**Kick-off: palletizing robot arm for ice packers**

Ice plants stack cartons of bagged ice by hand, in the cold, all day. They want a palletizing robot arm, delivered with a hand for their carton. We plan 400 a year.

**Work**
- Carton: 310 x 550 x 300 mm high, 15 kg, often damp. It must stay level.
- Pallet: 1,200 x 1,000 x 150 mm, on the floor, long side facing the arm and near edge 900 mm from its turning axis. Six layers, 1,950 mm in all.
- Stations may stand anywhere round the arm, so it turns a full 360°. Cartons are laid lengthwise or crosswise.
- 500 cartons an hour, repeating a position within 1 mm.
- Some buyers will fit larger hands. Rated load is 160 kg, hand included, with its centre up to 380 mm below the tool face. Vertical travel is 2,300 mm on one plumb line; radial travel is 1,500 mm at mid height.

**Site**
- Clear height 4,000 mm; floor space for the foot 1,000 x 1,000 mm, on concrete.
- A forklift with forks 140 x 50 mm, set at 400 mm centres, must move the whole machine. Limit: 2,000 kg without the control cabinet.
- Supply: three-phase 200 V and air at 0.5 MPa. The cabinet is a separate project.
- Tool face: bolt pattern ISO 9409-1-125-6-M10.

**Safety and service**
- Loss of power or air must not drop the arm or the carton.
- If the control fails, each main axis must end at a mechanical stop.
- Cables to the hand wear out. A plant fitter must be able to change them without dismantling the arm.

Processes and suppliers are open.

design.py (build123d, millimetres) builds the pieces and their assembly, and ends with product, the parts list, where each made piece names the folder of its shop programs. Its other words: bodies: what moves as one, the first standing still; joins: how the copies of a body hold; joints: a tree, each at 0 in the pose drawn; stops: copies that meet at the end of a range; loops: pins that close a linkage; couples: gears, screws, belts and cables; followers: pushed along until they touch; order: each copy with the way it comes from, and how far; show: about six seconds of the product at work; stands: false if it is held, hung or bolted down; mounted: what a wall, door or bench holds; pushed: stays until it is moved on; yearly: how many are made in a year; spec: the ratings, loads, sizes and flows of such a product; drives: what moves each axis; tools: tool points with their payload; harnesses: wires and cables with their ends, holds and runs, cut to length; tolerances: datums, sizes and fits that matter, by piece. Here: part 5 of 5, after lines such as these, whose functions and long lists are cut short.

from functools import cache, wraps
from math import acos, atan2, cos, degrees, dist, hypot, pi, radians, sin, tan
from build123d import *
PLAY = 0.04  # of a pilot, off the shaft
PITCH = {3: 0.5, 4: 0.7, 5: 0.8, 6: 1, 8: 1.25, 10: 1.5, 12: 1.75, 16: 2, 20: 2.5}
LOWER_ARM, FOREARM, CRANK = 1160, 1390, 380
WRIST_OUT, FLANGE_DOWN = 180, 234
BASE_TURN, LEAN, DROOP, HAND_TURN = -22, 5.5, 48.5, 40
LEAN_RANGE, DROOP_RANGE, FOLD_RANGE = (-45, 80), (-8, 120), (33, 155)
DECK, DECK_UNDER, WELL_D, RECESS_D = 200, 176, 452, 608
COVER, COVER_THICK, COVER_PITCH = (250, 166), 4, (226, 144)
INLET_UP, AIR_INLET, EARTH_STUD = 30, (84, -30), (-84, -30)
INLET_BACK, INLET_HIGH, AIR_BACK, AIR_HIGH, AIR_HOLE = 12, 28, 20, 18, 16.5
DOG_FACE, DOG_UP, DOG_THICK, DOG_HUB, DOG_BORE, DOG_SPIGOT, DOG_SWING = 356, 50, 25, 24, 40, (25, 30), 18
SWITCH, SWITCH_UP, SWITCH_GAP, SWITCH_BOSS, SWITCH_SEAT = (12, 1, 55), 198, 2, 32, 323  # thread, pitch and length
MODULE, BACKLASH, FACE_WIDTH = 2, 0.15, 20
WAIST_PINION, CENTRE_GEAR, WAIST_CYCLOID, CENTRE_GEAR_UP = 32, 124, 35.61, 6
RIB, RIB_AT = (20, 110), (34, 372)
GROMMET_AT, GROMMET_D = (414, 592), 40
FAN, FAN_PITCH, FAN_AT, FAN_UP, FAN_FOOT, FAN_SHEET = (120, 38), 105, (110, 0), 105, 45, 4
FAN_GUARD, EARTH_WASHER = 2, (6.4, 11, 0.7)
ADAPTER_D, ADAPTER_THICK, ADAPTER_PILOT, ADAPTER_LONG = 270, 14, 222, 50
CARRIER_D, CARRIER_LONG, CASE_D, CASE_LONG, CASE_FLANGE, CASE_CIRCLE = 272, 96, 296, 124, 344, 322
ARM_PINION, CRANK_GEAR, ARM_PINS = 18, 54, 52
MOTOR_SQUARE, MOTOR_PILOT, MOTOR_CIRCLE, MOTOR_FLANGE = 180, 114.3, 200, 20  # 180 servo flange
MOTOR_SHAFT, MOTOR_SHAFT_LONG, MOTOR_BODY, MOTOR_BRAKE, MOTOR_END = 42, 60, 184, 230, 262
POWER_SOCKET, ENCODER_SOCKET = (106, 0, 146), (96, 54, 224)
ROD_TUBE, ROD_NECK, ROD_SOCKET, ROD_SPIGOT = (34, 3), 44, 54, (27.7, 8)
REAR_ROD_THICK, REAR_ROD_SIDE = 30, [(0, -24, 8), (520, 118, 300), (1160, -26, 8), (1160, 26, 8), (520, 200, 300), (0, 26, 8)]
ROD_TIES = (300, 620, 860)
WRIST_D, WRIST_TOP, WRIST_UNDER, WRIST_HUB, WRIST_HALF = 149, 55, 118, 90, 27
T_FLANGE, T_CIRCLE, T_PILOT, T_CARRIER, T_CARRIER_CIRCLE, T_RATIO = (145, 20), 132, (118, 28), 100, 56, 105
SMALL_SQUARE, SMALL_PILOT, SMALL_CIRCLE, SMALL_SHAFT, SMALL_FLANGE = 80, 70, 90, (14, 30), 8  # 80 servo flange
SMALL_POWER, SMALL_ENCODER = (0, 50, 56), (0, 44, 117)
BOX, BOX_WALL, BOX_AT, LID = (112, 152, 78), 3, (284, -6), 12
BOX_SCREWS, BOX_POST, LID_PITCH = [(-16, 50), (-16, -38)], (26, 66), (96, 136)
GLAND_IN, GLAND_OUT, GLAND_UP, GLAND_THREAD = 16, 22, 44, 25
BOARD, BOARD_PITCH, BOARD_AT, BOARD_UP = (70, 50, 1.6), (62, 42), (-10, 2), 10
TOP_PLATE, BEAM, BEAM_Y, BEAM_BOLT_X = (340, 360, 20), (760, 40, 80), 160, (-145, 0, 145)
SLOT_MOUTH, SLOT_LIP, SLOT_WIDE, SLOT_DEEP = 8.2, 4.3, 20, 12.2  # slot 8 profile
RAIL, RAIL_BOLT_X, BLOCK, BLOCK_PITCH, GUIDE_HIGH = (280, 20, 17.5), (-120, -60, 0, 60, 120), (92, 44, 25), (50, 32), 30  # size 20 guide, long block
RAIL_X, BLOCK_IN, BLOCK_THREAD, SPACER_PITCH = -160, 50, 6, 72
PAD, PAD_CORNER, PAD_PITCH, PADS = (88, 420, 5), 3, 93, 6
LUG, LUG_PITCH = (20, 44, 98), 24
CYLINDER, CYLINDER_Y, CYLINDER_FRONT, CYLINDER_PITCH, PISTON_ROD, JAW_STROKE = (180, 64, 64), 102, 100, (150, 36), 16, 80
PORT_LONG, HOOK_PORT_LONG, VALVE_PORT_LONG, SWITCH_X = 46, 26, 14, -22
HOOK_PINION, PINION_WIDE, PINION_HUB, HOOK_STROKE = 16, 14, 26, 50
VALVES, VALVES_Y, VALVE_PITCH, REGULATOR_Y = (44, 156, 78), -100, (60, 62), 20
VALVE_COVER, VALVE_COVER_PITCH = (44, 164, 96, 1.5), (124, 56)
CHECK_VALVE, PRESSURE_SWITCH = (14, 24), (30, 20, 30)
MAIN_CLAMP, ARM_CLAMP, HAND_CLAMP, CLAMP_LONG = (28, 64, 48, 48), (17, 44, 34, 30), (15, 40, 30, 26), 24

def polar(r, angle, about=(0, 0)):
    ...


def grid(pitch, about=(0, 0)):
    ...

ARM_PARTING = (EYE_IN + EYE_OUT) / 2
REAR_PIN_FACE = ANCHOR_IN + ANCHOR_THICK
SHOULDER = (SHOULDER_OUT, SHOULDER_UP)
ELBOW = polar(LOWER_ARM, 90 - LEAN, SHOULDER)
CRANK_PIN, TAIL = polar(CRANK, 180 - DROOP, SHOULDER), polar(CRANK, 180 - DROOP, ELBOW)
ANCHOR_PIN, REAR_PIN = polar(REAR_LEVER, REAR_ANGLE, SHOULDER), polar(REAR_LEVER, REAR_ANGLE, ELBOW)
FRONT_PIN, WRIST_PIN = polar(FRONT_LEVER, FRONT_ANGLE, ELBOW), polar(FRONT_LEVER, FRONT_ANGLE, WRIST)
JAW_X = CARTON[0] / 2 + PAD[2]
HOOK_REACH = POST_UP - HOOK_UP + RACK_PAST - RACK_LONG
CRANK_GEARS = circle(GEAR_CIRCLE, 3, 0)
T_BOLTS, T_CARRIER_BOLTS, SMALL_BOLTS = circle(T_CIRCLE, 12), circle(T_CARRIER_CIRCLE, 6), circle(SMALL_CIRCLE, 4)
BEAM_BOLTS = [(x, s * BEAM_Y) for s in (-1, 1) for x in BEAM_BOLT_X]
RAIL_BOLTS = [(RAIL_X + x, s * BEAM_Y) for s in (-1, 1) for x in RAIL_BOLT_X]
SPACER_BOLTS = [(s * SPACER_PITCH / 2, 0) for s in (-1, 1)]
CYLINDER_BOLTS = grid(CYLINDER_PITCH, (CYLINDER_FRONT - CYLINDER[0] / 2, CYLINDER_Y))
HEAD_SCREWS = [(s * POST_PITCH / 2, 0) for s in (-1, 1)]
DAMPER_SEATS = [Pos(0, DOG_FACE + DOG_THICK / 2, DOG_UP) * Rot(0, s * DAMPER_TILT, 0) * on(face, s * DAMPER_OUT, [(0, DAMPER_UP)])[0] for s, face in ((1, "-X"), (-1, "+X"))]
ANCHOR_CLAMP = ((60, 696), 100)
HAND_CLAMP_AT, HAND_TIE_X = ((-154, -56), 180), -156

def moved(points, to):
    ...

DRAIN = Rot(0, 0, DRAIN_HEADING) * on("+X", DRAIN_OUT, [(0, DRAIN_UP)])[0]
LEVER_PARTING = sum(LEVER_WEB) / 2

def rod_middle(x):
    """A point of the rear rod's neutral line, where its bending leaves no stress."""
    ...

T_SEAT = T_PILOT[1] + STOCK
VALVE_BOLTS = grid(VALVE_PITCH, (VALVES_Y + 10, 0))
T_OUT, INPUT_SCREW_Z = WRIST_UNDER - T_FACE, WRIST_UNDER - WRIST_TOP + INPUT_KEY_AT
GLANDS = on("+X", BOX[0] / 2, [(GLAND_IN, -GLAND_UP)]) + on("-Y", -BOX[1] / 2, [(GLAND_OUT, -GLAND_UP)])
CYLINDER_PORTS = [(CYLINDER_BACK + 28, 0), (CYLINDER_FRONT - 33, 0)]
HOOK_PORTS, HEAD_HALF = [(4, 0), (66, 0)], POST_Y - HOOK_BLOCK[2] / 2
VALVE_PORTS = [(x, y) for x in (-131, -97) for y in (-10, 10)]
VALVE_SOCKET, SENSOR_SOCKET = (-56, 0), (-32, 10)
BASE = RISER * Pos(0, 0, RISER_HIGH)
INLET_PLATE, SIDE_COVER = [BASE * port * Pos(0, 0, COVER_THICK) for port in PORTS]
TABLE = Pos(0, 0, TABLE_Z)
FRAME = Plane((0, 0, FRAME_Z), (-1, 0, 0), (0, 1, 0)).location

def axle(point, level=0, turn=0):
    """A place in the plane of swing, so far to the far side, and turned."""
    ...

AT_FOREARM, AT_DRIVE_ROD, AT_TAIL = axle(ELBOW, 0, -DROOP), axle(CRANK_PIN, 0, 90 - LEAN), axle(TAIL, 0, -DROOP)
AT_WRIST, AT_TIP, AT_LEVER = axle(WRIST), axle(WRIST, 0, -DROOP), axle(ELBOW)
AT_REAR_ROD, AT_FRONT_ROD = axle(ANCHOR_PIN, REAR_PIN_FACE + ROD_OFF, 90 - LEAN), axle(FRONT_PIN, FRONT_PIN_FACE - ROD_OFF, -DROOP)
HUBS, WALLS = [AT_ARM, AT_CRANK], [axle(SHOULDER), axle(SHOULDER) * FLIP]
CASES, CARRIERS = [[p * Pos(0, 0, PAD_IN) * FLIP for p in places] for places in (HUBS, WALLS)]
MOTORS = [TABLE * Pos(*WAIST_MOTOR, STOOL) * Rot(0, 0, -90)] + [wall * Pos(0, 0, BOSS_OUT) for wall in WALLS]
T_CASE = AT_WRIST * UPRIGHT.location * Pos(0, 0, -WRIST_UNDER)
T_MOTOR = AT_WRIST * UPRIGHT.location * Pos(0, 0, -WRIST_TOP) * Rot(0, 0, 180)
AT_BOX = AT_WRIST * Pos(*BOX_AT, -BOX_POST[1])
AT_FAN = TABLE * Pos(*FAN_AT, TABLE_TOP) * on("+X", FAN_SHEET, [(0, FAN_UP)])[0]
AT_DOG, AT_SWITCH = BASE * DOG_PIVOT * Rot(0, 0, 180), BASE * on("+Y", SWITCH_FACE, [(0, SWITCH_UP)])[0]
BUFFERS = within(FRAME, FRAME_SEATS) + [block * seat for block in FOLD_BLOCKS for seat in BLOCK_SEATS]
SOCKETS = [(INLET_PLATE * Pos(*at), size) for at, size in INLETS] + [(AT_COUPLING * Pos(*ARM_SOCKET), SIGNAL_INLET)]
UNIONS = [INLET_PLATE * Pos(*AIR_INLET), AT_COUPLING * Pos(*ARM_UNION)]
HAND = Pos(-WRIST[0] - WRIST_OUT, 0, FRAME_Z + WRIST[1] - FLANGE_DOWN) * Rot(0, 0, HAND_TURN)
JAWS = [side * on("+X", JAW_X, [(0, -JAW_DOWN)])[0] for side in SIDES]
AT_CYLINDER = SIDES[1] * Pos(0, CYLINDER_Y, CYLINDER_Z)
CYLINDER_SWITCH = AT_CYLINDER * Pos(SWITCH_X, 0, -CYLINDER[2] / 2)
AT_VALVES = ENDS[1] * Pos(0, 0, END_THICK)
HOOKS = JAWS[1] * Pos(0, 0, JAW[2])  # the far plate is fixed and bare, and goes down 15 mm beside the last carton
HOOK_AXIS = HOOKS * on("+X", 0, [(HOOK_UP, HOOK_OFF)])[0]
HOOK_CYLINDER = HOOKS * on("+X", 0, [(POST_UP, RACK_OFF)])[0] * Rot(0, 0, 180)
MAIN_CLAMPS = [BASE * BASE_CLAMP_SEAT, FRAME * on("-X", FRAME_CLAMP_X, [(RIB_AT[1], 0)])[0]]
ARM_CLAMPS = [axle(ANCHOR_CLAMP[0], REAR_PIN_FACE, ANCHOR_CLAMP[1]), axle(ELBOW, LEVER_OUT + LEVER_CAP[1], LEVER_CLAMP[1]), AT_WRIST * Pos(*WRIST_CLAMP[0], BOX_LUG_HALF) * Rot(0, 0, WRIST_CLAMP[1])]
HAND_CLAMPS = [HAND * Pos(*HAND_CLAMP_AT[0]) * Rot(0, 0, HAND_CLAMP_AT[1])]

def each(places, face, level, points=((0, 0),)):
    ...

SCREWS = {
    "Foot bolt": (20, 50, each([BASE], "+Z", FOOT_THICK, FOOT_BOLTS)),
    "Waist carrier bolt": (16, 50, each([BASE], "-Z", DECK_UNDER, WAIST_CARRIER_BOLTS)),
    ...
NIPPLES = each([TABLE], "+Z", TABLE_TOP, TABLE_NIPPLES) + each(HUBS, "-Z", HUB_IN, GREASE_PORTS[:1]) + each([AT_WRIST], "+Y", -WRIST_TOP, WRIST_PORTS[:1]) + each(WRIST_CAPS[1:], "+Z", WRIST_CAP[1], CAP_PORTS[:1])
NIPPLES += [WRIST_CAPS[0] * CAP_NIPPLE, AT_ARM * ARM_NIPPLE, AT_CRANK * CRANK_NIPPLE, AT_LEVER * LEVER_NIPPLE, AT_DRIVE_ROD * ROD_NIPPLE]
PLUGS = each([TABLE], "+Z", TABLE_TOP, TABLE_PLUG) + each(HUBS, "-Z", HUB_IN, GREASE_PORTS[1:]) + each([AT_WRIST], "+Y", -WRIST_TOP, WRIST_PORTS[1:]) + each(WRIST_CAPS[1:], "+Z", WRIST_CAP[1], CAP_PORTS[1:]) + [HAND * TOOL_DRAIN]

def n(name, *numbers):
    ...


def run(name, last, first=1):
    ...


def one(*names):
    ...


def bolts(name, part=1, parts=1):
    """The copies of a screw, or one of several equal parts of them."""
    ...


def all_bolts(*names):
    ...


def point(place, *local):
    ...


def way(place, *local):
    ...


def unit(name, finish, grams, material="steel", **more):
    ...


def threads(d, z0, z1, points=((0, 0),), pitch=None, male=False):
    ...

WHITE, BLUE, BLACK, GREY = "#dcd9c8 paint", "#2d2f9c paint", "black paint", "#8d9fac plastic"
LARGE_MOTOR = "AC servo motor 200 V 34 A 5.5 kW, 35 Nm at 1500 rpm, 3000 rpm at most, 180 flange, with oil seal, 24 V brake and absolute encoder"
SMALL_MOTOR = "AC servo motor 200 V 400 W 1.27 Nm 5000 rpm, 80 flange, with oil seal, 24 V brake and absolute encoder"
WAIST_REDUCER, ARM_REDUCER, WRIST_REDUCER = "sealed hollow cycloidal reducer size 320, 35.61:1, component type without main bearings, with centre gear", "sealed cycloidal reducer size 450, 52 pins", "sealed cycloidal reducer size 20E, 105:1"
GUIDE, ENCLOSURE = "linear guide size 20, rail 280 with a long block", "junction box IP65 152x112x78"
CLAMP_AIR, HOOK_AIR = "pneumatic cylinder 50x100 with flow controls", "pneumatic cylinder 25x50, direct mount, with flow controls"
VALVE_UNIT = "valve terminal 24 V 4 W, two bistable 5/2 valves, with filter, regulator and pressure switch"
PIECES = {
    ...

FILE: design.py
    "Motor rotor": unit(LARGE_MOTOR, "steel", 8000, threads=threads(8, -MOTOR_SHAFT_LONG, 22 - MOTOR_SHAFT_LONG)),
    "Motor brake": unit(LARGE_MOTOR, BLACK, 3500),
    "Motor encoder": unit(LARGE_MOTOR, "black plastic", 500, "aluminium"),
    "Wrist reducer case": unit(WRIST_REDUCER, "blackened steel", 2100),
    "Wrist reducer carrier": unit(WRIST_REDUCER, "steel", 2500, threads=threads(10, T_OUT, T_OUT + 20, T_CARRIER_BOLTS)),
    "Wrist input gear": unit(WRIST_REDUCER, "steel", 200, threads=[{"male": False, "d": 5, "pitch": PITCH[5], "from": [-14, 0, INPUT_SCREW_Z], "to": [-SMALL_SHAFT[0] / 2, 0, INPUT_SCREW_Z]}]),
    "Wrist motor stator": unit(SMALL_MOTOR, BLACK, 1400),
    "Wrist motor rotor": unit(SMALL_MOTOR, "steel", 500),
    "Wrist motor brake": unit(SMALL_MOTOR, "#5a5266 paint", 600),
    "Wrist motor encoder": unit(SMALL_MOTOR, "black plastic", 120, "aluminium"),
    "Power inlet": unit("heavy-duty modular bulkhead connector size 24B, four modules of 3 x 40 A 400 V for 10 mm2, two of 6 x 16 A, and PE", "aluminium", 520, "aluminium"),
    "Signal inlet": unit("heavy-duty bulkhead connector size 16B, 72 signal contacts 10 A", "aluminium", 330, "aluminium"),
    "Arm socket": unit("heavy-duty modular bulkhead connector size 16B, one module of 8 x 16 A 400 V and two screened signal modules", "aluminium", 350, "aluminium"),
    "Air inlet": unit("push-in bulkhead fitting 8 mm", "nickel", 40, "brass", threads=threads(16, 0, -AIR_BACK, pitch=1, male=True)),
    "Air inlet nut": unit("panel nut M16x1", "nickel", 5, "brass", threads=threads(16, 0, 5, pitch=1)),
    "Fan": unit("fan 24 V 6 W 120x120x38", "black plastic", 260, "PBT"),
    "Fan guard": unit("finger guard 120x120", "black plastic", 20, "PBT"),
    "Overtravel switch": unit("inductive safety switch M12 24 V, flush, on within 3.2 mm and off beyond 6, two channels", "nickel", 30, "brass", threads=threads(SWITCH[0], 0, 15 - SWITCH[2], pitch=SWITCH[1], male=True)),
    "Switch nut": unit("panel nut M12x1", "nickel", 4, "brass", threads=threads(SWITCH[0], 0, 4, pitch=SWITCH[1])),
    "Junction box": unit(ENCLOSURE, GREY, 430, "aluminium", threads=threads(4, LID - BOX[2], LID - BOX[2] + 12, grid(LID_PITCH)) + threads(3, -BOARD_UP, -2, grid(BOARD_PITCH, BOARD_AT))
                         + [{"male": False, "d": GLAND_THREAD, "pitch": 1.5, "from": point(g), "to": point(g, 0, 0, -BOX_WALL)} for g in GLANDS]),
    "Junction lid": unit(ENCLOSURE, GREY, 200, "aluminium"),
    "Gland": unit("cable gland M25x1.5 with a slit two-hole seal", "black plastic", 18, "PA6", threads=threads(GLAND_THREAD, 0, -8, pitch=1.5, male=True)),
    "Grommet": unit("split grommet 40 mm", "black rubber", 20, "rubber NBR"),
    "Main clamp": unit(f"two-part cable block clamp {MAIN_CLAMP[0]} mm", "black plastic", 55, "PA6"),
    "Arm clamp": unit(f"two-part cable block clamp {ARM_CLAMP[0]} mm", "black plastic", 30, "PA6"),
    "Hand clamp": unit(f"two-part cable block clamp {HAND_CLAMP[0]} mm", "black plastic", 25, "PA6"),
    "Beam nut": unit("T-slot nut, slot 8, M8", "zinc steel", 11, threads=threads(8, -SLOT_LIP, -SLOT_LIP - 6.5)),
    "Rail nut": unit("T-slot nut, slot 8, M5", "zinc steel", 13, threads=threads(5, -SLOT_LIP, -SLOT_LIP - 6.5)),
    "Guide rail": unit(GUIDE, "steel", 620),
    "Guide block": unit(GUIDE, "steel", 300, threads=threads(5, -GUIDE_HIGH, BLOCK_THREAD - GUIDE_HIGH, grid(BLOCK_PITCH))),
    "Clamp cylinder": unit(CLAMP_AIR, "aluminium", 1150, "aluminium", threads=threads(6, CYLINDER[2] / 2, CYLINDER[2] / 2 - 14, moved(CYLINDER_BOLTS, (0, -CYLINDER_Y))) + threads(3, -CYLINDER[2] / 2, 6 - CYLINDER[2] / 2, [(SWITCH_X, 8)])),
    "Clamp piston": unit(CLAMP_AIR, "chrome", 330, threads=[{"male": False, "d": 10, "pitch": PITCH[10], "from": [JAW_X - LUG[0], 0, 0], "to": [JAW_X - LUG[0] - 20, 0, 0]}]),
    "Cylinder switch": unit("magnetic cylinder switch 24 V PNP", "black plastic", 10, "PA6"),
    "Hook cylinder": unit(HOOK_AIR, "#4a4658 paint", 260, "aluminium", threads=[t for s in (-1, 1) for t in threads(5, s * HEAD_HALF, s * (HEAD_HALF - 7.5), HEAD_SCREWS)]),
    "Hook piston": unit(HOOK_AIR, "chrome", 90, threads=[{"male": True, "d": 8, "pitch": PITCH[8], "from": [HOOK_REACH, 0, 0], "to": [HOOK_REACH + 12, 0, 0]}]),
    "Hook bush": unit("wrapped plain bush 16x18x25", "bronze", 10, "bronze"),
    "Valve terminal": unit(VALVE_UNIT, "black plastic", 750, "aluminium", threads=threads(5, 0, 14, VALVE_BOLTS) + threads(4, VALVES[0], VALVES[0] - 12, grid(VALVE_COVER_PITCH, (VALVES_Y, 0)))),
    "Regulator": unit(VALVE_UNIT, "#241a30 plastic", 450, "aluminium", threads=threads(10, 0, 10, [(REGULATOR_Y, 0)], pitch=1)),
    "Air filter": unit(VALVE_UNIT, "aluminium", 200, "aluminium"),
    "Pressure switch": unit(VALVE_UNIT, "#e4e0e6 plastic", 40, "PBT"),
    "Check valve": unit("non-return valve M10x1, push-in 8 mm", "nickel", 25, "brass", threads=threads(10, 0, -7, pitch=1, male=True)),
    "Carton": unit("carton of bagged ice", "#a8843c paint", 15000, "corrugated board", prop=True),
}


def motor_case(k):
    return [f"Motor {part}-{k}" for part in ("flange", "stator", "brake", "encoder")]


def rod_pin(k):
    return [f"{name}-{k}" for name in ("Rod pin", "Rod cap", "Rod pin bolt")] + n("Rod bearing inner ring", k, k + 4)


def hub(k, size):
    return ([f"{name}-{k}" for name in ("Arm reducer case", "Hub O-ring")] + bolts("Hub bolt", k, 2) + n("Grease nipple", k + 2, k + 7) + n("Drain plug", k + 1)
            + run(f"{size} bearing cup", 2) + run(f"{size} seal", 2))


def jaw(k):
    return n("Carriage", k) + run("Gusset", 2 * k, 2 * k - 1) + run("Grip pad", PADS * k, PADS * (k - 1) + 1) + bolts("Gusset screw", k, 2) + bolts("Jaw screw", k, 2)


def buffers(*numbers):
    return [copy for k in numbers for copy in n("Buffer", k) + bolts("Buffer bolt", k, len(BUFFERS))]


WRIST_MOTOR_CASE = one("Wrist motor stator", "Wrist motor brake", "Wrist motor encoder")
BODIES = {
    "base": one("Floor plate", "Base"),
    "dog": one("Overtravel dog"),
    "turning frame": one("Turning frame", "Turntable", "Waist bearing outer ring", "Waist reducer case", "Waist O-ring", "Tube seal", "Fan bracket", "Fan", "Fan guard", "Coupling plate", "Arm socket", "Rod anchor", "Arm clamp")
    + run("Dowel", 3) + run("Grease nipple", 2) + one("Diamond pin", "Drain plug") + motor_case(1) + motor_case(2) + motor_case(3) + run("Motor O-ring", 3) + rod_pin(1) + n("Main clamp", 2) + bolts("Main clamp screw", 2, 2) + bolts("Arm clamp screw", 1, 3)
    + [copy for name in ("Motor adapter", "Arm reducer carrier", "Adapter O-ring", "Grommet") for copy in run(name, 2)] + buffers(1, 2, 3, 4) + n("Air inlet", 2) + n("Air inlet nut", 2) + bolts("Inlet screw", 3, 3)
    + all_bolts("Turntable bolt", "Frame bolt", "Bracket screw", "Fan screw", "Ring bolt", "Motor bolt", "Anchor bolt", "Coupling screw"),
    "lower arm": one("Lower arm") + hub(1, "Elbow") + run("Arm cover", 2) + bolts("Arm cover screw", 1, 2),
    "crank": one("Crank", "Crank stop") + hub(2, "Large") + bolts("Stop bolt"),
    "forearm": one("Forearm", "Elbow shaft", "Tail shaft", "Tail collar", "Elbow collar", "Lever collar", "Elbow spacer", "Lever spacer", "Large locknut", "Small locknut", "Seal cap", "Wrist cap", "Core plug") + run("Fold block", 2) + buffers(5, 6)
    + run("Elbow bearing cone", 2) + n("Large bearing cone", 3, 4) + n("Small bearing cone", 1, 2) + run("Wrist bearing cup", 2) + run("Wrist shim", 2) + run("Wrist seal", 2) + n("Small seal", 3) + n("Grease nipple", 6, 7) + n("Drain plug", 5)
    + n("Arm cover", 3, 4) + bolts("Arm cover screw", 2, 2) + all_bolts("Shaft screw", "Wrist cap screw", "Fold block bolt"),
    "drive rod": one("Drive rod", "Crank shaft", "Crank spacer", "Seal collar", "Crank key", "Weight plate", "Counterweight") + n("Large locknut", 2) + run("Large bearing cone", 2) + n("Grease nipple", 11)
    + n("Small bearing cup", 1, 2) + n("Small seal", 1, 2) + all_bolts("Rod clamp bolt", "Plate bolt", "Weight bolt"),
    "elbow lever": one("Elbow lever", "Lever cap") + n("Large bearing cup", 3, 4) + n("Large seal", 3) + n("Grease nipple", 10) + rod_pin(2) + rod_pin(3) + bolts("Lever cap screw") + n("Arm clamp", 2) + bolts("Arm clamp screw", 2, 3),
    "rear rod": one("Rear rod") + n("Rod bearing outer ring", 1, 2, 5, 6) + n("Rod circlip", 1, 2),
    "front rod": one("Rod tube") + run("Rod eye", 2) + n("Rod bearing outer ring", 3, 4, 7, 8) + n("Rod circlip", 3, 4),
    "wrist": one("Wrist housing", "Wrist shaft", "Wrist lever", "Keyless bush", "Wrist reducer case", "Wrist O-ring", "Wrist motor O-ring", "Junction box", "Junction lid", "Junction board") + WRIST_MOTOR_CASE
    + one("Wrist key") + run("Wrist collar", 2) + run("Wrist bearing cone", 2) + rod_pin(4) + run("Gland", 2) + n("Grease nipple", 5) + n("Drain plug", 4) + n("Arm clamp", 3) + bolts("Arm clamp screw", 3, 3)
    + all_bolts("Wrist clamp bolt", "Friction joint bolt", "Wrist reducer screw", "Wrist motor screw", "Box screw", "Lid screw", "Board screw"),
    "hand": n("Drain plug", 6) + one("Tool flange", "Flange O-ring", "Wrist reducer carrier", "Tool dowel", "Hand plate", "End plate", "Valve plate", "Valve terminal", "Regulator", "Air filter", "Pressure switch", "Check valve", "Valve cover", "Hand clamp")
    + one("Clamp cylinder", "Cylinder switch", "Clamp plate", "Carton") + jaw(1)
    + [copy for name in ("Hand beam", "Guide rail", "Jaw spacer") for copy in run(name, 2)] + run("Beam nut", len(BEAM_BOLTS) + 2 * len(SPACER_BOLTS)) + run("Rail nut", len(RAIL_BOLTS))
    + all_bolts("Flange bolt", "Hand bolt", "Beam screw", "Rail screw", "End screw", "Cylinder screw", "Switch screw", "Spacer screw", "Carriage screw", "Valve screw", "Valve cover screw", "Hand clamp screw"),
    "near jaw": one("Near clamp plate", "Cylinder lug", "Clamp piston", "Rack guide", "Hook cylinder") + jaw(2) + [copy for name in ("Guide block", "Hook block", "Cylinder post") for copy in run(name, 2)] + run("Hook bush", 3)
    + all_bolts("Block screw", "Lug screw", "Piston screw", "Hook block screw", "Post screw", "Head screw"),
    "near hooks": one("Hook shaft", "Hook pinion", "Cross pin") + run("Hook arm", 2) + run("Hook claw", 2) + all_bolts("Hook arm screw", "Claw screw"),
    "near rack": one("Hook piston", "Hook rack"),
    "waist rotor": one("Motor rotor", "Pinion key", "Waist pinion", "Waist pinion screw"),
    "centre gear": one("Centre gear"),
    **{f"{axis} rotor": n("Motor rotor", k + 1) + n("Pinion key", k + 1) + n("Arm pinion", k) + n("Arm pinion screw", k) for k, axis in ((1, "shoulder"), (2, "lift"))},
    **{f"reducer gear {k}": n("Reducer gear", k) for k in range(1, 7)},
    "wrist rotor": one("Wrist motor rotor", "Wrist input gear", "Input key", "Input set screw"),
}


def joined(how, copies, hosts):
    return [[copy, hosts[k * len(hosts) // len(copies)], how] for k, copy in enumerate(copies)]


JOINS = [
    *joined("weld", run("Riser wall", 4), one("Floor plate")), *joined("weld", run("Riser wall", 4), one("Riser top")), *joined("weld", run("Riser wall", 4), n("Riser wall", 2, 3, 4, 1)),
    *joined("weld", run("Rod eye", 2), one("Rod tube")),  # TIG butt welds; the riser has MAG fillet welds
    *joined("clamp", one("Drive rod", "Wrist housing"), one("Crank shaft", "Wrist shaft")),
    *joined("press", run("Wrist seal", 2) + one("Core plug"), one("Forearm")),
    *joined("press", run("Elbow bearing cup", 2) + run("Elbow seal", 2), one("Lower arm")),
    *joined("press", run("Large bearing cup", 4), one("Crank", "Elbow lever")),
    *joined("press", run("Small bearing cup", 2), one("Drive rod")),
    *joined("press", run("Large seal", 3), one("Crank", "Crank", "Elbow lever")),
    *joined("press", run("Small seal", 3), one("Drive rod", "Drive rod", "Seal cap")),
    *joined("press", run("Rod bearing outer ring", 8), 2 * (one("Rear rod", "Rear rod") + run("Rod eye", 2))),
    *joined("press", run("Dowel", 4), one("Turntable", "Turning frame", "Turning frame", "Riser top")),
    *joined("press", run("Diamond pin", 2), one("Turntable", "Riser top")),
    *joined("press", one("Tube seal", "Tool dowel", "Cross pin"), one("Turntable", "Hand plate", "Hook shaft")),
    *joined("press", run("Hook bush", 3), run("Hook block", 2) + one("Rack guide")),
    *joined("press", one("Wrist shaft", "Wrist lever"), one("Keyless bush")),  # it slides in loose, and its bolts then wedge it against shaft and hub
    *joined("press", run("Adapter O-ring", 2) + run("Hub O-ring", 2) + one("Wrist O-ring"), run("Arm reducer carrier", 2) + run("Arm reducer case", 2) + one("Wrist reducer case")),  # stretched into their grooves by hand, and squeezed by the bore
    *joined("glue", run("Grip pad", 2 * PADS), one("Clamp plate", "Near clamp plate")),
]

UP, DOWN, NEAR, FAR, BACK = [0, 0, 1], [0, 0, -1], [0, -1, 0], [0, 1, 0], [1, 0, 0]


def hinge(name, parent, child, place, axis=NEAR, **more):
    return {"name": name, "type": "hinge", "on": parent, "moves": child, "at": point(place), "axis": axis, **more}


def slide(name, parent, child, place, stroke):
    return {"name": name, "type": "slide", "on": parent, "moves": child, "at": point(place), "axis": way(place, 1, 0, 0), "range": [0, stroke]}


# As in any parallel linkage, each arm axis has its whole range only within FOLD_RANGE of the other.
# Dampers end an overrun of the waist either way; buffers that of the lower arm, of the forearm and of the angle between them, each at both ends.
JOINTS = [
    hinge("waist", "base", "turning frame", TABLE, UP, range=[BASE_TURN - 180, BASE_TURN + 180]),
    hinge("dog swing", "base", "dog", AT_DOG * Pos(0, 0, DOG_THICK / 2), way(AT_DOG), range=[-DOG_SWING, DOG_SWING], holds_by=one("Dog spring", "Overtravel dog")),
    hinge("shoulder", "turning frame", "lower arm", axle(SHOULDER, ARM_PARTING), range=[v - LEAN for v in LEAN_RANGE], after={"lift": 11 - DROOP}),
    hinge("lift", "turning frame", "crank", axle(SHOULDER, -ARM_PARTING), range=[v - DROOP for v in DROOP_RANGE], after={"shoulder": 64 - LEAN}),
    hinge("elbow", "lower arm", "forearm", axle(ELBOW, ARM_PARTING)),
    hinge("crank pin", "crank", "drive rod", axle(CRANK_PIN, -ARM_PARTING)),
    hinge("lever pivot", "forearm", "elbow lever", axle(ELBOW, LEVER_PARTING)),
    hinge("anchor pin", "turning frame", "rear rod", AT_REAR_ROD),
    hinge("front pin", "elbow lever", "front rod", AT_FRONT_ROD),
    hinge("wrist pivot", "forearm", "wrist", AT_WRIST),
    hinge("wrist turn", "wrist", "hand", T_CASE, UP, range=[-220 - HAND_TURN, 220 - HAND_TURN]),
    slide("near clamp", "hand", "near jaw", AT_CYLINDER, JAW_STROKE),
    slide("near hook stroke", "near jaw", "near rack", HOOK_CYLINDER, HOOK_STROKE),
    hinge("near hook swing", "near jaw", "near hooks", HOOK_AXIS, way(HOOK_AXIS)),
    hinge("centre gear", "turning frame", "centre gear", TABLE, UP),
    hinge("waist rotor", "turning frame", "waist rotor", MOTORS[0], UP),
    hinge("shoulder rotor", "turning frame", "shoulder rotor", MOTORS[1]),
    hinge("lift rotor", "turning frame", "lift rotor", MOTORS[2]),
    *[hinge(f"reducer gear {k}", "turning frame", f"reducer gear {k}", p) for k, p in enumerate(each(CARRIERS, "+Z", CARRIER_LONG / 2, CRANK_GEARS), 1)],
    hinge("wrist rotor", "wrist", "wrist rotor", T_MOTOR, UP),
]
LOOPS = [
    {"between": ["drive rod", "forearm"], "at": point(AT_TAIL), "axis": NEAR},
    {"between": ["rear rod", "elbow lever"], "at": point(AT_REAR_ROD, LOWER_ARM, 0, 0), "axis": NEAR},
    {"between": ["front rod", "wrist"], "at": point(AT_FRONT_ROD, FOREARM, 0, 0), "axis": NEAR},
]
COUPLES = [
    {"follows": "centre gear", "drive": "waist", "ratio": -WAIST_CYCLOID, "between": one("Centre gear", "Waist reducer carrier"), "unit": True},
    {"follows": "waist rotor", "drive": "centre gear", "ratio": -CENTRE_GEAR / WAIST_PINION, "between": one("Waist pinion", "Centre gear")},
    *[{"follows": f"reducer gear {g}", "drive": axis, "ratio": ARM_PINS, "between": [f"Reducer gear-{g}", f"Arm reducer case-{k}"], "unit": True} for k, axis in ((1, "shoulder"), (2, "lift")) for g in range(3 * k - 2, 3 * k + 1)],
    *[{"follows": f"{axis} rotor", "drive": f"reducer gear {3 * k}", "ratio": -CRANK_GEAR / ARM_PINION, "between": [f"Arm pinion-{k}", f"Reducer gear-{3 * k}"]} for k, axis in ((1, "shoulder"), (2, "lift"))],
    {"follows": "wrist rotor", "drive": "wrist turn", "ratio": T_RATIO, "between": one("Wrist input gear", "Wrist reducer carrier"), "unit": True},
    {"follows": "near hook swing", "drive": "near hook stroke", "ratio": degrees(2 / (MODULE * HOOK_PINION)), "between": one("Hook pinion", "Hook rack")},
]

# Motor torque x ratio x 0.8, or the reducer's rating where that is less.
# With 160 kg, hand included, the weights ask 3,550 N m of the shoulder and 2,000 of the lift at most.
# The speeds are those of light loads: with 160 kg the controller holds the hand to 1 g sideways, 785 N m on the wrist reducer's 882.
# Cylinders at 0.5 MPa: the near jaw presses the carton against the fixed plate, and the hooks swing under it for the carry and out again before it is set down.
DRIVES = [
    {"joint": "waist", "by": ["Motor stator-1", "Motor rotor-1"], "rated": 3100, "peak": 7800, "speed": 130, "brake": True},
    {"joint": "shoulder", "by": ["Motor stator-2", "Motor rotor-2"], "rated": 4300, "peak": 10900, "speed": 115, "brake": True},
    {"joint": "lift", "by": ["Motor stator-3", "Motor rotor-3"], "rated": 4300, "peak": 10900, "speed": 115, "brake": True},
    {"joint": "wrist turn", "by": one("Wrist motor stator", "Wrist motor rotor"), "rated": 105, "peak": 315, "speed": 285, "brake": True},
    {"joint": "near clamp", "by": one("Clamp cylinder", "Clamp piston"), "rated": 800, "peak": 880, "speed": 300},
    {"joint": "near hook stroke", "by": one("Hook cylinder", "Hook piston"), "rated": 200, "peak": 245, "speed": 150},
]


def put(copies, direction=None, travel=40):
    return {"put": copies, "from": direction, "travel": travel} if direction else {"put": copies}


def screw_in(name, part=1, parts=1):
    m, long, places = SCREWS[name]
    return put(bolts(name, part, parts), way(places[len(places) // parts * (part - 1)]), long + 2)


def group(name, steps, direction, travel):
    return [{"group": name, "steps": steps}, put([f"@{name}"], direction, travel)]


def taper(size, k, direction):
    return put([f"{size} bearing cone-{k}", f"{size} bearing cup-{k}"], direction, 80)


def rod_bearings(numbers, direction):
    return [put(n("Rod bearing inner ring", k) + n("Rod bearing outer ring", k), direction) for k in numbers]


def motor_steps(k, pinion_copy, screw):
    out, inward = way(MOTORS[k - 1]), way(MOTORS[k - 1], 0, 0, -1)
    steps = [put(motor_case(k) + n("Motor rotor", k)), put(n("Motor O-ring", k), inward, 80), put(n("Pinion key", k), way(MOTORS[k - 1], 1, 0, 0), 15), put([pinion_copy], inward, 70), screw]
    return [*group(f"motor {k}", steps, out, 200), screw_in("Motor bolt", k, 3)]


def buffer_steps(*numbers):
    return [s for k in numbers for s in (put(n("Buffer", k), way(BUFFERS[k - 1])), screw_in("Buffer bolt", k, len(BUFFERS)))]


def nipple_in(k):
    return put(n("Grease nipple", k), way(NIPPLES[k - 1]), 12)


def hub_steps(k, name, size, more):
    out, inward = way(HUBS[k - 1]), way(CASES[k - 1])
    reducer = [put(n("Arm reducer case", k) + n("Arm reducer carrier", k) + run("Reducer gear", 3 * k, 3 * k - 2)), put(n("Hub O-ring", k), inward, 90), put(n("Adapter O-ring", k), out)]
    steps = [put(one(name)), *group(f"arm reducer {k}", reducer, out, 140), screw_in("Hub bolt", k, 2), put(n("Grease nipple", k + 2) + n("Drain plug", k + 1), inward),
             taper(size, 1, inward), put(n(f"{size} seal", 1), inward), *more, taper(size, 2, out), put(n(f"{size} seal", 2), out), nipple_in(k + 7)]
    return [*group(name.lower(), steps, UP, 400), put(n("Motor adapter", k), out, 70), screw_in("Ring bolt", k, 2), *motor_steps(k + 1, f"Arm pinion-{k}", screw_in("Arm pinion screw", k, 2))]


def hook_steps():
    out = way(HOOKS)
    blocks = [s for k in (1, 2) for s in group(f"hook block {k}", [put(n("Hook block", k)), put(n("Hook bush", k), way(HOOK_AXIS))], way(HOOK_AXIS, 0, 0, (-1) ** k), 130)]
    shaft = [put(one("Hook shaft")), put(one("Hook pinion"), way(HOOK_AXIS), 220), put(one("Cross pin"), out), *blocks,
             put(run("Hook arm", 2), out), screw_in("Hook arm screw"), put(run("Hook claw", 2), out), screw_in("Claw screw")]
    drive = [put(one("Hook cylinder", "Hook piston")), put(one("Hook rack"), DOWN), *group("rack guide", [put(one("Rack guide")), put(n("Hook bush", 3), UP)], DOWN, 70),
             *[put(n("Cylinder post", k), way(HOOK_AXIS, 0, 0, (-1) ** k)) for k in (1, 2)], *[screw_in("Head screw", k, 2) for k in (1, 2)]]
    return [*group("hook shaft", shaft, out, 60), screw_in("Hook block screw"), *group("hook drive", drive, out, 80), screw_in("Post screw")]


def jaw_steps(k, plate, on_carriage, fastening, on_plate):
    out, inward = way(JAWS[k - 1]), way(JAWS[k - 1], 0, 0, -1)
    carriage = [put(n("Carriage", k)), *on_carriage, put(run("Gusset", 2 * k, 2 * k - 1), DOWN), screw_in("Gusset screw", k, 2)]
    return [*group(f"carriage {k}", carriage, DOWN, 140), *map(screw_in, fastening),
            *group(f"clamp plate {k}", [put(one(plate)), put(run("Grip pad", PADS * k, PADS * (k - 1) + 1), inward), *on_plate], out, 20), screw_in("Jaw screw", k, 2)]


HAND_X, VALVE_END = way(HAND, 1, 0, 0), way(HAND, -1, 0, 0)
HAND_STEPS = [
    put(one("Hand plate")), put(one("Tool dowel"), UP),
    *[s for k in (1, 2) for s in group(f"beam {k}", [
        put(n("Hand beam", k)), *[put(n("Rail nut", j), HAND_X, BEAM[0]) for j in range(5 * k - 4, 5 * k + 1)], *[put(n("Beam nut", j), HAND_X, BEAM[0]) for j in (3 * k - 2, 3 * k - 1, 3 * k, 2 * k + 5, 2 * k + 6)],
        put(n("Guide rail", k), DOWN), screw_in("Rail screw", k, 2), put(n("Guide block", k), VALVE_END, 250), put(n("Jaw spacer", k), DOWN), screw_in("Spacer screw", k, 2)], DOWN, 40)],
    screw_in("Beam screw"),
    put(one("Clamp cylinder", "Clamp piston"), DOWN, 120), screw_in("Cylinder screw"), put(one("Cylinder switch"), DOWN), screw_in("Switch screw"),
    *jaw_steps(1, "Clamp plate", [], ["Carriage screw"], []),
    *jaw_steps(2, "Near clamp plate", [put(one("Cylinder lug"), UP), screw_in("Lug screw")], ["Block screw", "Piston screw"], hook_steps()),
    put(one("End plate"), HAND_X), screw_in("End screw", 1, 2), put(one("Valve plate"), VALVE_END), screw_in("End screw", 2, 2),
    *group("valves", [put(one("Valve terminal", "Regulator", "Air filter", "Pressure switch")), put(one("Check valve"), HAND_X)], VALVE_END, 40), {**screw_in("Valve screw"), "travel": 70},
    put(one("Valve cover"), VALVE_END, 60), screw_in("Valve cover screw"),
    put(one("Hand clamp"), UP), screw_in("Hand clamp screw"),
]
ORDER = [
    put(one("Floor plate")), *[put(n("Riser wall", k), UP) for k in range(1, 5)], put(one("Riser top"), UP), put(n("Dowel", 4) + n("Diamond pin", 2), UP),
    *group("base", [
        put(one("Base")), *[put(n("Crash damper", k), way(BASE * seat), 20) for k, seat in enumerate(DAMPER_SEATS, 1)], put(one("Waist drain plug"), way(BASE * DRAIN), 12),
        put(one("Overtravel switch"), way(AT_SWITCH), 70), {"put": one("Switch nut"), "path": [way(AT_SWITCH, 0, 0, -50), [0, 0, -SWITCH_UP - 30]]}, put(one("Drain O-ring"), UP, 80),
        *group("waist reducer", [put(one("Waist reducer carrier", "Waist reducer case", "Centre gear")), put(one("Tube O-ring"), DOWN), put(one("Cable tube"), DOWN, 170), put(one("Waist O-ring"), UP)], UP, 120),
        put(one("Dog ring"), UP, 120), screw_in("Dog ring screw"),
        put(one("Waist bearing inner ring", "Waist bearing outer ring"), UP, 120), screw_in("Waist bearing bolt"), put(one("Turntable"), UP, 100),
        screw_in("Turntable bolt"),  # once the turntable has been dialled true on the bearing, to 0.03
        screw_in("Waist carrier bolt"),  # last, once the carrier has been turned and has centred itself on the bearing's axis
    ], UP, 60),
    screw_in("Foot bolt"), *group("dog", [put(one("Dog bush")), *[put(one(name), way(AT_DOG, 0, 0, -1), 70) for name in ("Dog spring", "Overtravel dog")]], way(AT_DOG), 90), screw_in("Dog screw"),
    put(one("Tube seal"), UP), put(one("Dowel", "Diamond pin") + run("Grease nipple", 2) + one("Drain plug"), UP),
    *motor_steps(1, "Waist pinion-1", screw_in("Waist pinion screw")),
    put(one("Turning frame"), UP, 400), screw_in("Frame bolt"),
    put(one("Fan bracket"), BACK, 250), screw_in("Bracket screw"), put(one("Fan"), BACK, 200), put(one("Fan guard"), BACK, 200), screw_in("Fan screw"),
    put(n("Main clamp", 2), BACK), screw_in("Main clamp screw", 2, 2), put(one("Grommet"), FAR), put(n("Grommet", 2), NEAR), *buffer_steps(1, 2, 3, 4),
    *group("coupling plate", [put(one("Coupling plate")), put(one("Arm socket") + n("Air inlet", 2), FAR), screw_in("Inlet screw", 3, 3), put(n("Air inlet nut", 2), NEAR)], FAR, 40), screw_in("Coupling screw"),
    *hub_steps(1, "Lower arm", "Elbow", [put(one("Elbow spacer"), FAR, 110), put(run("Arm cover", 2), FAR), screw_in("Arm cover screw", 1, 2)]),
    *hub_steps(2, "Crank", "Large", [put(one("Crank spacer"), NEAR, 110), put(one("Crank stop"), NEAR, 70), screw_in("Stop bolt")]),
    put(one("Crank shaft"), NEAR, 300), put(one("Seal collar"), FAR, 150), put(one("Crank key"), way(AT_DRIVE_ROD, 1, 0, 0)),
    *group("drive rod", [put(one("Drive rod")), taper("Small", 1, NEAR), put(n("Small seal", 1), NEAR), taper("Small", 2, FAR), put(n("Small seal", 2), FAR), nipple_in(11)], FAR, 120), put(n("Large locknut", 2), FAR), screw_in("Rod clamp bolt"),
    put(one("Elbow collar"), NEAR),
    *group("forearm", [put(one("Forearm")), put(one("Core plug") + n("Arm cover", 3, 4), FAR), screw_in("Arm cover screw", 2, 2)], UP, 400),
    put(one("Elbow shaft"), NEAR, 370), put(one("Tail shaft"), NEAR, 160), screw_in("Shaft screw"), put(one("Tail collar"), FAR, 70), put(one("Small locknut"), FAR),
    *[s for k in (1, 2) for s in group(f"fold stop {k}", [put(n("Fold block", k)), *buffer_steps(k + 4)], FAR, 150)], screw_in("Fold block bolt"),
    put(one("Lever collar"), FAR, 110),
    *group("elbow lever", [put(one("Elbow lever")), taper("Large", 3, NEAR), put(n("Large seal", 3), NEAR), put(one("Lever spacer"), FAR), taper("Large", 4, FAR), nipple_in(10)], FAR, 100),
    put(one("Large locknut"), FAR), put(one("Lever cap"), FAR), screw_in("Lever cap screw"),
    put(one("Weight plate"), NEAR), screw_in("Plate bolt"), put(one("Counterweight"), NEAR), screw_in("Weight bolt"),
    put(one("Wrist seal"), FAR), put(n("Wrist seal", 2), NEAR),
    *group("wrist", [
        put(one("Wrist housing")),
        *group("wrist reducer", [put(one("Wrist reducer case", "Wrist reducer carrier")), put(one("Wrist O-ring"), UP, 60)], DOWN, 80), screw_in("Wrist reducer screw"),
        put(n("Grease nipple", 5) + n("Drain plug", 4), UP),
        *group("wrist motor", [put(WRIST_MOTOR_CASE + one("Wrist motor rotor")), put(one("Wrist motor O-ring"), DOWN), put(one("Input key"), way(T_MOTOR, 1, 0, 0), 10),
                               put(one("Wrist input gear"), DOWN), put(one("Input set screw"), way(T_MOTOR, -1, 0, 0), 10)], UP, 150), screw_in("Wrist motor screw"),
        put(one("Flange O-ring"), DOWN), put(one("Tool flange"), DOWN), screw_in("Flange bolt"), put(n("Drain plug", 6), way(PLUGS[5]), 12),
        put(one("Junction box"), NEAR), screw_in("Box screw"), put(one("Junction board"), NEAR, 80), screw_in("Board screw"), *[put(n("Gland", k), way(AT_BOX * g)) for k, g in enumerate(GLANDS, 1)]], way(AT_TIP, 1, 0, 0), 150),
    *group("wrist shaft", [put(one("Wrist shaft")), put(one("Wrist key"), way(AT_WRIST, 1, 0, 0))], FAR, 150), put(one("Wrist collar"), FAR, 150), {**taper("Wrist", 1, FAR), "travel": 140},
    put(n("Wrist collar", 2), NEAR, 60), taper("Wrist", 2, NEAR),
    put(one("Wrist shim"), FAR, 130), put(one("Seal cap"), FAR, 130), screw_in("Wrist cap screw", 1, 2), put(n("Small seal", 3), FAR, 130), nipple_in(7),
    *group("friction joint", [put(one("Wrist lever")), put(one("Keyless bush"), FAR, 70)], FAR, 70), screw_in("Friction joint bolt"),  # while the shaft's near end is still open and can be backed
    put(n("Wrist shim", 2), NEAR), put(one("Wrist cap"), NEAR), screw_in("Wrist cap screw", 2, 2), put(n("Grease nipple", 6) + n("Drain plug", 5), NEAR),
    screw_in("Wrist clamp bolt"),  # once the caps have preloaded the bearings and so centred the hub
    put(n("Dowel", 2, 3), FAR), put(one("Rod anchor"), FAR, 80), screw_in("Anchor bolt"),
    put(n("Rod pin", 1, 2), FAR), put(n("Rod pin", 3, 4), NEAR),
    *group("rear rod", [put(one("Rear rod")), put(n("Rod circlip", 1, 2), FAR), *rod_bearings((1, 2), NEAR), *rod_bearings((5, 6), FAR)], FAR, 50), put(n("Rod cap", 1, 2), FAR), screw_in("Rod pin bolt", 1, 2),
    *group("front rod", [put(one("Rod tube")), *[put(n("Rod eye", k), way(AT_FRONT_ROD, (-1) ** k, 0, 0)) for k in (1, 2)], put(n("Rod circlip", 3, 4), FAR), *rod_bearings((3, 4), FAR), *rod_bearings((7, 8), NEAR)], NEAR, 45),
    put(n("Rod cap", 3, 4), NEAR), screw_in("Rod pin bolt", 2, 2),
    put(run("Arm clamp", 3), FAR), screw_in("Arm clamp screw"),
    *group("hand", HAND_STEPS, DOWN, 40), screw_in("Hand bolt"),
    *group("connector plate", [
        put(one("Connector plate")), put(one("Power inlet", "Signal inlet", "Air inlet"), way(INLET_PLATE)), screw_in("Inlet screw", 1, 3), screw_in("Inlet screw", 2, 3), screw_in("Earth screw"),
        put(one("Earth washer"), way(INLET_PLATE, 0, 0, -1)), put(one("Air inlet nut", "Earth nut"), way(INLET_PLATE, 0, 0, -1))], way(INLET_PLATE), 40), screw_in("Base cover screw", 1, 2),
    put(one("Main clamp"), way(MAIN_CLAMPS[0]), 340), screw_in("Main clamp screw", 1, 2),  # through the service port, round the laid harness
    {"put": one("Base cover"), "path": [way(SIDE_COVER, 0, 0, 12), [0, 0, 25], way(SIDE_COVER, 0, 0, 200)]}, screw_in("Base cover screw", 2, 2), put(one("Junction lid"), NEAR), screw_in("Lid screw"),
    put(one("Carton"), DOWN, 320),
]

# ---------------------------------------------------------------- wiring

# The controller stands in a cabinet of its own, on 200 V three-phase, 6.5 kVA; its stop circuit cuts the drives and drops the brakes.
# Servo amplifiers 1 to 3, 200 V, 34 A r.m.s. for 35 N m, 85 A peak for 87 N m: power inlet, 10 mm2 PTFE cores, waist, shoulder and lift motors
# Servo amplifier 4, 200 V, 2.8 A r.m.s., 8.5 A peak: power inlet, screened 6x0.5 cable, arm socket, wrist motor
# Brake supply, 24 V, 3 A, one output an axis: power inlet, with each motor's power
# Encoder supply, 5 V, 0.1 A an axis, with the cabinet's 3.6 V backup cell: signal inlet, three screened twisted pairs to each encoder; after unplugging, the origin holes set the axes again
# Auxiliary supply, 24 V, 1 A: signal inlet, to the fan, to the overtravel switch (two channels) and to the junction board
# The overtravel switch sees the dog throughout the waist's 360 degrees; an overrun either way, a lost dog or a cut cable trips the stop circuit, which latches.
# Hand, 24 V behind the board's 0.5 A fuse: four outputs to the valve coils, inputs from the cylinder switch and from the pressure switch, which halts the arm under 0.4 MPa
# Every signal cable that runs beside motor cores is screened; the screens are clamped all round to the housings of inlets, arm socket and plugs.
AXES = ["waist", "shoulder", "lift", "wrist"]
POWER_CORES = [("U", "red"), ("V", "white"), ("W", "black"), ("PE", "green-yellow"), ("BRAKE+", "brown"), ("BRAKE-", "blue")]
ENCODER_NETS = ["5V", "0V", "CELL+", "CELL-", "DATA+", "DATA-"]
HAND_NETS = ["+24V", "0V", "CLAMP", "RELEASE", "HOOK_OUT", "HOOK_IN", "AIR_OK", "NEAR_SHUT"]
COLOURS = ["white", "brown", "green", "yellow", "grey", "pink", "blue", "red"]  # DIN 47100
BUNDLE = ARM_CLAMP[0] / 2


def socket(copy, by, place, at, out=(0, 0, -1), **more):
    return {"on": copy, "by": by, "at": point(place, *at), "out": way(place, *out), **more}


def clamped(copy, place, size):
    return {"by": copy, "at": point(place, 0, 0, size[2] / 2), "along": way(place, 1, 0, 0)}


def held(place, at, along, **more):
    return {"at": point(place, *at), "along": way(place, *along), **more}


def led(place, *points):
    return [point(place, *p) for p in points]


def covered(*via, cover="sleeve"):
    return {"via": list(via), "cover": cover}


def cable(kind, nets, amps, colours, start, end, first_pins=(1, 1)):
    return {"kind": kind, "from": start, "to": end, "cores": [[net, *(str(pin + k) for pin in first_pins), colours[k], amps[k] if isinstance(amps, tuple) else amps] for k, net in enumerate(nets)]}


def encoder_cable(axis):
    return "3x2x0.25 screened twisted pair robot cable", [f"{axis} {net}" for net in ENCODER_NETS], 0.1, COLOURS


WRIST_CABLE = "6x0.5 screened robot cable", [f"wrist {net}" for net, _ in POWER_CORES], (2.8, 2.8, 2.8, 0, 0.3, 0.3), [colour for _, colour in POWER_CORES]
HAND_CABLE = "8x0.25 screened robot cable", HAND_NETS, 0.2, COLOURS


def hose(d, bore, start, end):
    return {"kind": f"black PU hose {d}x{bore}", "d": d, "from": start, "to": end}


def rod_tie(x, inside, z):
    """Abreast of a hole of the rear rod, so far in from its front edge."""
    start, end = [Vector(*c[:2]) for c in (REAR_ROD_SIDE[:2] if x < REAR_ROD_SIDE[1][0] else REAR_ROD_SIDE[1:3])]
    along = (end - start).normalized()
    at = start + along * along.dot(Vector(rod_middle(x)) - start) + Vector(-along.Y, along.X) * inside
    return held(AT_REAR_ROD, (at.X, at.Y, z), tuple(along), tie="Rear rod-1")


def wall_runs(axis, s):
    """Through a wall's grommet to an arm motor."""
    x, y = GROMMET_AT
    return [
        covered("hub", 420, *led(FRAME, (55, 485, s * 20), (250, 480, s * 55)), f"{axis} conduit"),
        covered(f"{axis} conduit", 254, *led(FRAME, (x - 8, y - 12, s * 175), (x, y, s * 215), (x + 12, y + 10, s * 268)), f"{axis} fork", cover="conduit 19"),
        covered(f"{axis} fork", 112, f"{axis} power", cover="conduit 19"),
        [f"{axis} fork", 255 if s > 0 else 165, *led(FRAME, (440, 790, 365) if s > 0 else (430, 715, -355)), f"{axis} encoder"],
    ]


THREADED = {"fitted_in_place": True}
ROBOT_HARNESS = {
    "name": "Robot",
    "after": "@connector plate",
    "ends": {
        "power": socket("Connector plate-1", "heavy-duty 25", SOCKETS[0][0], (0, 0, -INLET_BACK), drawn="Power inlet-1", amps=40, keyed="coding pins"),
        "signal": socket("Connector plate-1", "heavy-duty 72", SOCKETS[1][0], (0, 0, -INLET_BACK), drawn="Signal inlet-1", amps=10, keyed="coding pins"),
        "air": socket("Air inlet-1", "fitting", UNIONS[0], (0, 0, -AIR_BACK)),
        "earth": socket("Earth screw-1", "ring M6", INLET_PLATE, (*EARTH_STUD, -COVER_THICK - EARTH_WASHER[2]), (0, 1, -0.5), row=way(INLET_PLATE, 0, 0, -1)),
        "overtravel": socket("Overtravel switch-1", "M12 4", AT_SWITCH, (0, 0, -SWITCH[2]), exit=DOWN),
        **{f"{axis} power": socket(f"Motor stator-{k}", "M40 6", place, POWER_SOCKET, exit=BACK if k == 1 else [-1, 0, -0.7], **THREADED) for k, (axis, place) in enumerate(zip(AXES, MOTORS), 1)},
        **{f"{axis} encoder": socket(f"Motor encoder-{k}", "M17 6", place, ENCODER_SOCKET, **THREADED, **({"exit": BACK} if k == 1 else {})) for k, (axis, place) in enumerate(zip(AXES, MOTORS), 1)},
        "fan": socket("Fan-1", "lead", AT_FAN, (FAN[0] / 2, 30, FAN[1] / 2), (1, 0, 0)),
        "arm": socket("Coupling plate-1", "heavy-duty 24", SOCKETS[2][0], (0, 0, -INLET_BACK), drawn="Arm socket-1", amps=16, keyed="coding pins", **THREADED),
        "arm air": socket("Air inlet-2", "fitting", UNIONS[1], (0, 0, -AIR_BACK)),
    },
    "holds": {
        "inlets": held(MAIN_CLAMPS[0], (-40, 0, MAIN_CLAMP[2] / 2), (1, 0, 0)),
        "base": {**clamped("Main clamp-1", MAIN_CLAMPS[0], MAIN_CLAMP), "after": "Main clamp-1"},
        "rib": clamped("Main clamp-2", MAIN_CLAMPS[1], MAIN_CLAMP),
        "hub": held(FRAME, (0, RIB_AT[1] + 50, 0), (0, 1, 0)),
        **{f"{axis} conduit": held(FRAME, (GROMMET_AT[0] - 44, GROMMET_AT[1] - 54, s * 110), (0.65, 0.5, s * 0.6)) for axis, s in (("shoulder", 1), ("lift", -1))},
        **{f"{axis} fork": held(FRAME, (GROMMET_AT[0] + 38, GROMMET_AT[1] + 63, s * 300), (0.25, 1, s * 0.35)) for axis, s in (("shoulder", 1), ("lift", -1))},
    },
    "runs": [
        covered("power", 330, *led(BASE, (240, 115, 135)), "inlets", cover="ties"), covered("signal", 330, *led(BASE, (240, 115, 75)), "inlets", cover="ties"), ["air", 360, *led(BASE, (215, 150, 50)), "inlets"],  # the wired plate draws 130 off its seat
        ["earth", 125, "power"],
        ["overtravel", 660, *led(BASE, (0, 265, 110), (40, 130, 40), (220, -30, 45)), "signal"],
        covered("inlets", 40, "base"),
        ["base", 730, *led(BASE, (25, -25, 125), (0, 0, DECK)), *led(FRAME, (0, 20, 0)), "rib"],  # loose cores, which twist along the waist's axis
        covered("rib", 50, "hub"),
        covered("hub", 540, *led(FRAME, (-10, 480, -55), (-15, 400, -113), (0, 220, -113)), "waist power"),
        ["hub", 365, *led(FRAME, (0, 475, -45), (2, 400, -88), (15, 310, -95)), "waist encoder"],
        ["hub", 620, *led(FRAME, (-10, 460, 40), (-20, 330, 90), (-35, 150, 100)), "fan"],
        *wall_runs("shoulder", 1), *wall_runs("lift", -1),
        covered("hub", 262, *led(FRAME, (28, 478, 60)), "arm"),
        ["hub", 248, *led(FRAME, (-10, 478, 60)), "arm air"],
    ],
    "wires": [
        *[[f"{axis} {net}", f"power.{6 * j + k}", f"{axis} power.{k}", f"{'10 mm2 PTFE' if k < 5 else '0.75 mm2 flex'} {colour}", (34, 34, 34, 0, 0.9, 0.9)[k - 1]] for j, axis in enumerate(AXES[:3]) for k, (net, colour) in enumerate(POWER_CORES, 1)],
        ["PE", "power.25", "earth.1", "10 mm2 flex green-yellow"],
    ],
    "cables": [
        *[cable(*encoder_cable(axis), "signal", f"{axis} encoder", (6 * j + 1, 1)) for j, axis in enumerate(AXES[:3])],
        cable(*WRIST_CABLE, "power", "arm", (19, 1)),
        cable(*encoder_cable("wrist"), "signal", "arm", (19, 9)),
        cable(*HAND_CABLE, "signal", "arm", (25, 17)),
        cable("2x0.25 robot cable", ["fan 24V", "fan 0V"], 0.25, COLOURS, "signal", "fan", (33, 1)),
        cable("4x0.25 screened cable", [f"stop {net}" for net in ("24V", "B", "0V", "A")], 0.1, ["brown", "white", "blue", "black"], "signal", "overtravel", (35, 1)),
        hose(8, 5, "air", "arm air"),
    ],
}

# The arm's harness is a wear part: it is made on a bench, lies outside in two-part clamps, and is plugged at both ends.
ARM_HARNESS = {
    "name": "Arm",
    "after": "@connector plate",
    "ends": {
        "frame": socket("Arm socket-1", "heavy-duty 24", SOCKETS[2][0], (0, 0, INLET_HIGH), (0, 0, 1), row=BACK, exit=UP, amps=16),
        "air": socket("Air inlet-2", "fitting", UNIONS[1], (0, 0, AIR_HIGH), (0, 0, 1)),
        "wrist power": socket("Wrist motor stator-1", "M17 6", T_MOTOR, SMALL_POWER, (0, 1, 0), exit=DOWN),
        "wrist encoder": socket("Wrist motor encoder-1", "M12 8", T_MOTOR, SMALL_ENCODER, (0, 1, 0), exit=[1, 0, -1]),
        "board in": {"board": "Junction board-1", "ref": "J1", **THREADED},
        "board out": {"board": "Junction board-1", "ref": "J2", **THREADED},
        "valves": socket("Valve terminal-1", "M12 8", AT_VALVES, (*VALVE_SOCKET, -VALVE_PORT_LONG), exit=UP, **THREADED),
        "regulator": socket("Check valve-1", "fitting", AT_VALVES, (REGULATOR_Y, 0, -CHECK_VALVE[1])),
    },
    "holds": {
        "foot": held(FRAME, (*polar(-60, ANCHOR_CLAMP[1], ANCHOR_CLAMP[0]), REAR_PIN_FACE + ARM_CLAMP[2] / 2), (0, 1, 0)),
        **{name: clamped(f"Arm clamp-{k}", place, ARM_CLAMP) for k, (name, place) in enumerate(zip(("anchor", "elbow", "wrist"), ARM_CLAMPS), 1)},
        "rear 1": rod_tie(ROD_TIES[0], 30, REAR_ROD_THICK / 2 + BUNDLE),
        "rear 2": rod_tie(ROD_TIES[1], -BUNDLE, 0),
        "rear 3": rod_tie(ROD_TIES[2], -BUNDLE, 0),
        **{f"front {k}": held(AT_FRONT_ROD, (x, *polar(ROD_TUBE[0] / 2 + BUNDLE, side)), (1, 0, 0), tie="Rod tube-1") for k, (x, side) in enumerate(((330, 130), (580, 130), (830, 120), (1100, 0)), 1)},
        **{name: held(AT_BOX * gland, (0, 0, 9), (0, 0, 1), by=f"Gland-{k}") for k, (name, gland) in enumerate(zip(("gland in", "gland out"), GLANDS), 1)},
        "hand": clamped("Hand clamp-1", HAND_CLAMPS[0], HAND_CLAMP),
    },
    "runs": [
        covered("frame", 150, "foot"), ["air", 222, "foot"], covered("foot", 61, "anchor"),
        covered("anchor", 570, *led(FRAME, (*ANCHOR_PIN, 340)), "rear 1"),
        covered("rear 1", 330, *led(AT_REAR_ROD, (480, 100, 20)), "rear 2", 247, "rear 3"),
        covered("rear 3", 625, *led(axle(REAR_PIN), (35, -70, 320), (100, -50, 330)), "elbow"),
        covered("elbow", 690, *led(axle(FRONT_PIN), (-40, -90, 295), (90, -110, 190)), "front 1", cover="white spiral"),
        covered("front 1", 251, "front 2", 251, "front 3", 278, *led(AT_FRONT_ROD, (965, 14, 24)), "front 4"),
        covered("front 4", 440, *led(axle(WRIST_PIN), (-15, 70, 70), (25, -10, 40)), "wrist", cover="white spiral"),
        ["wrist", 270, *led(AT_WRIST, (275, -40, 50), (230, -80, 88)), "wrist power"],
        ["wrist", 355, *led(AT_WRIST, (265, -30, 60), (190, -45, 110), (130, 0, 90)), "wrist encoder"],
        covered("wrist", 325, *led(AT_WRIST, (330, -15, 25), (415, 0, -40)), "gland in"),
        ["gland in", 110, "board in"], ["gland in", 125, "gland out"], ["board out", 105, "gland out"],
        covered("gland out", 655, *led(HAND, (-140, -25, 60), (-40, -100, 45), (40, -150, 30), (-30, -130, 20)), "hand"),
        ["hand", 245, *led(HAND, (-290, -56, 18)), "valves"],
        ["hand", 252, *led(HAND, (-265, -10, -10)), "regulator"],
    ],
    "cables": [
        cable(*WRIST_CABLE, "frame", "wrist power"),
        cable(*encoder_cable("wrist"), "frame", "wrist encoder", (9, 1)),
        cable(*HAND_CABLE, "frame", "board in", (17, 1)),
        cable("8x0.25 robot cable", ["+24VF", *HAND_NETS[1:]], 0.2, COLOURS, "board out", "valves"),
        hose(8, 5, "air", "regulator"),
    ],
}


def valve_port(k):
    return socket("Valve terminal-1", "fitting", AT_VALVES, (*VALVE_PORTS[k], -VALVE_PORT_LONG))


def hook_line(name, port, k, length, *points):
    ends = {"valve": valve_port(port), "cylinder": socket("Hook cylinder-1", "fitting", HOOK_CYLINDER, (HOOK_PORTS[k][0], -HOOK_PORT_LONG, 0), (0, -1, 0))}
    return {"name": name, "after": "@hand", "ends": ends, "runs": [["valve", length, *led(HAND, *points), "cylinder"]], "cables": [hose(6, 4, "valve", "cylinder")]}


# Hoses of the clamp as valve port, cylinder port, and their lengths before the fork and behind the tie
CLAMP_HOSES = {"release": (2, 0, 170, 250), "clamp": (3, 1, 175, 125)}
SWITCH_CORES = [("+24VF", "1", "brown"), ("0V", "3", "blue"), ("NEAR_SHUT", "4", "black")]  # M8, IEC 60947-5-2
CLAMP_HARNESS = {
    "name": "Clamp",
    "after": "@hand",
    "ends": {
        **{f"{name} valve": valve_port(port) for name, (port, *_) in CLAMP_HOSES.items()},
        **{name: socket("Clamp cylinder-1", "fitting", AT_CYLINDER, (CYLINDER_PORTS[port][0], -PORT_LONG, 0), (0, -1, 0)) for name, (_, port, *_) in CLAMP_HOSES.items()},
        "input": socket("Valve terminal-1", "M8 4", AT_VALVES, (*SENSOR_SOCKET, -VALVE_PORT_LONG)),
        "switch": socket("Cylinder switch-1", "lead", CYLINDER_SWITCH, (0, -15, -3.5), (0, -1, 0)),
    },
    "holds": {"fork": held(HAND, (-235, -22, -42), (1, 0.45, 0.25)), "tie": held(HAND, (HAND_TIE_X, 0, -TOP_PLATE[2] - 7.5), (1, 0, 0), tie="Hand plate-1")},
    "runs": [
        covered("fork", 86, "tie", cover="spiral"), ["input", 125, "fork"], ["tie", 250, "switch"],
        *[r for name, (*_, before, behind) in CLAMP_HOSES.items() for r in ([f"{name} valve", before, "fork"], ["tie", behind, name])],
    ],
    "cables": [
        *[hose(6, 4, f"{name} valve", name) for name in CLAMP_HOSES],
        {"kind": "3x0.14 cable", "from": "input", "to": "switch", "cores": [[net, pin, str(k), colour, 0.02] for k, (net, pin, colour) in enumerate(SWITCH_CORES, 1)]},
    ],
}
HARNESSES = [
    ROBOT_HARNESS,
    ARM_HARNESS,
    CLAMP_HARNESS,
    hook_line("Near hook out", 1, 0, 398, (-325, -118, -130), (-315, -65, -293)),
    hook_line("Near hook in", 0, 1, 493, (-310, -124, -120), (-330, -75, -343)),
]

# The pilots that centre a motor on its reducer are held closer than the other seats.
TOLERANCES = {
    "Motor adapter": {"features": [{"at": [0, 0, ADAPTER_LONG / 2], "d": d, "size": size} for d, size in ((ADAPTER_PILOT - PLAY, "js7"), (MOTOR_PILOT, "H7"))]},
    "Wrist housing": {"features": [{"at": [WRIST_OUT, T_SEAT / 2 - WRIST_UNDER, 0], "d": T_PILOT[0] + PLAY, "size": [-PLAY / 2, PLAY / 2]}]},
}

product = {
    "name": "Four-axis palletizing robot with carton clamp",
    "yearly": 400,
    "pieces": PIECES,
    "bodies": BODIES,
    "joins": JOINS,
    "joints": JOINTS,
    "loops": LOOPS,
    "couples": COUPLES,
    "drives": DRIVES,
    "followers": [{"joint": "dog swing", "between": one("Overtravel dog", "Turntable"), "pushed": True}],
    "stops": [
        *[{"joint": "dog swing", "at": s * DOG_SWING, "between": one("Overtravel dog") + n("Crash damper", k)} for k, s in ((1, 1), (2, -1))],
        {"joint": "near clamp", "at": JAW_STROKE, "between": one("Clamp piston", "Clamp cylinder")},
        {"joint": "near clamp", "at": 0, "between": n("Grip pad", 2 * PADS - 2) + one("Carton")},  # without a carton it runs on by its overtravel
        *[{"joint": "near hook stroke", "at": at, "between": one("Hook piston", "Hook cylinder")} for at in (0, HOOK_STROKE)],
    ],
    "tools": [{"on": "Tool flange-1", "at": point(HAND), "payload_kg": 160}],
    "tolerances": TOLERANCES,
    "harnesses": HARNESSES,
    "order": ORDER,
    "show": [
        {"move": {"lift": -35, "shoulder": 5, "near hook stroke": HOOK_STROKE}, "seconds": 0.8},
        {"move": {"waist": 100, "wrist turn": -130, "shoulder": 25, "lift": -25}, "seconds": 1.4},
        {"move": {"shoulder": 42, "lift": 8, "near hook stroke": 0}, "seconds": 0.9},
        {"move": {"near clamp": JAW_STROKE}, "seconds": 0.5},
        {"move": {"near clamp": 0}, "seconds": 0.5},
        {"move": {"shoulder": 20, "lift": -25, "near hook stroke": HOOK_STROKE}, "seconds": 0.8},
        {"move": {"waist": 0, "wrist turn": 0, "shoulder": 0, "lift": 0, "near hook stroke": 0}, "seconds": 1.4},
    ],
    "stands": False,
    "mounted": one("Floor plate"),
    "spec": {"grams": 1_680_000, "volts": 200},
}
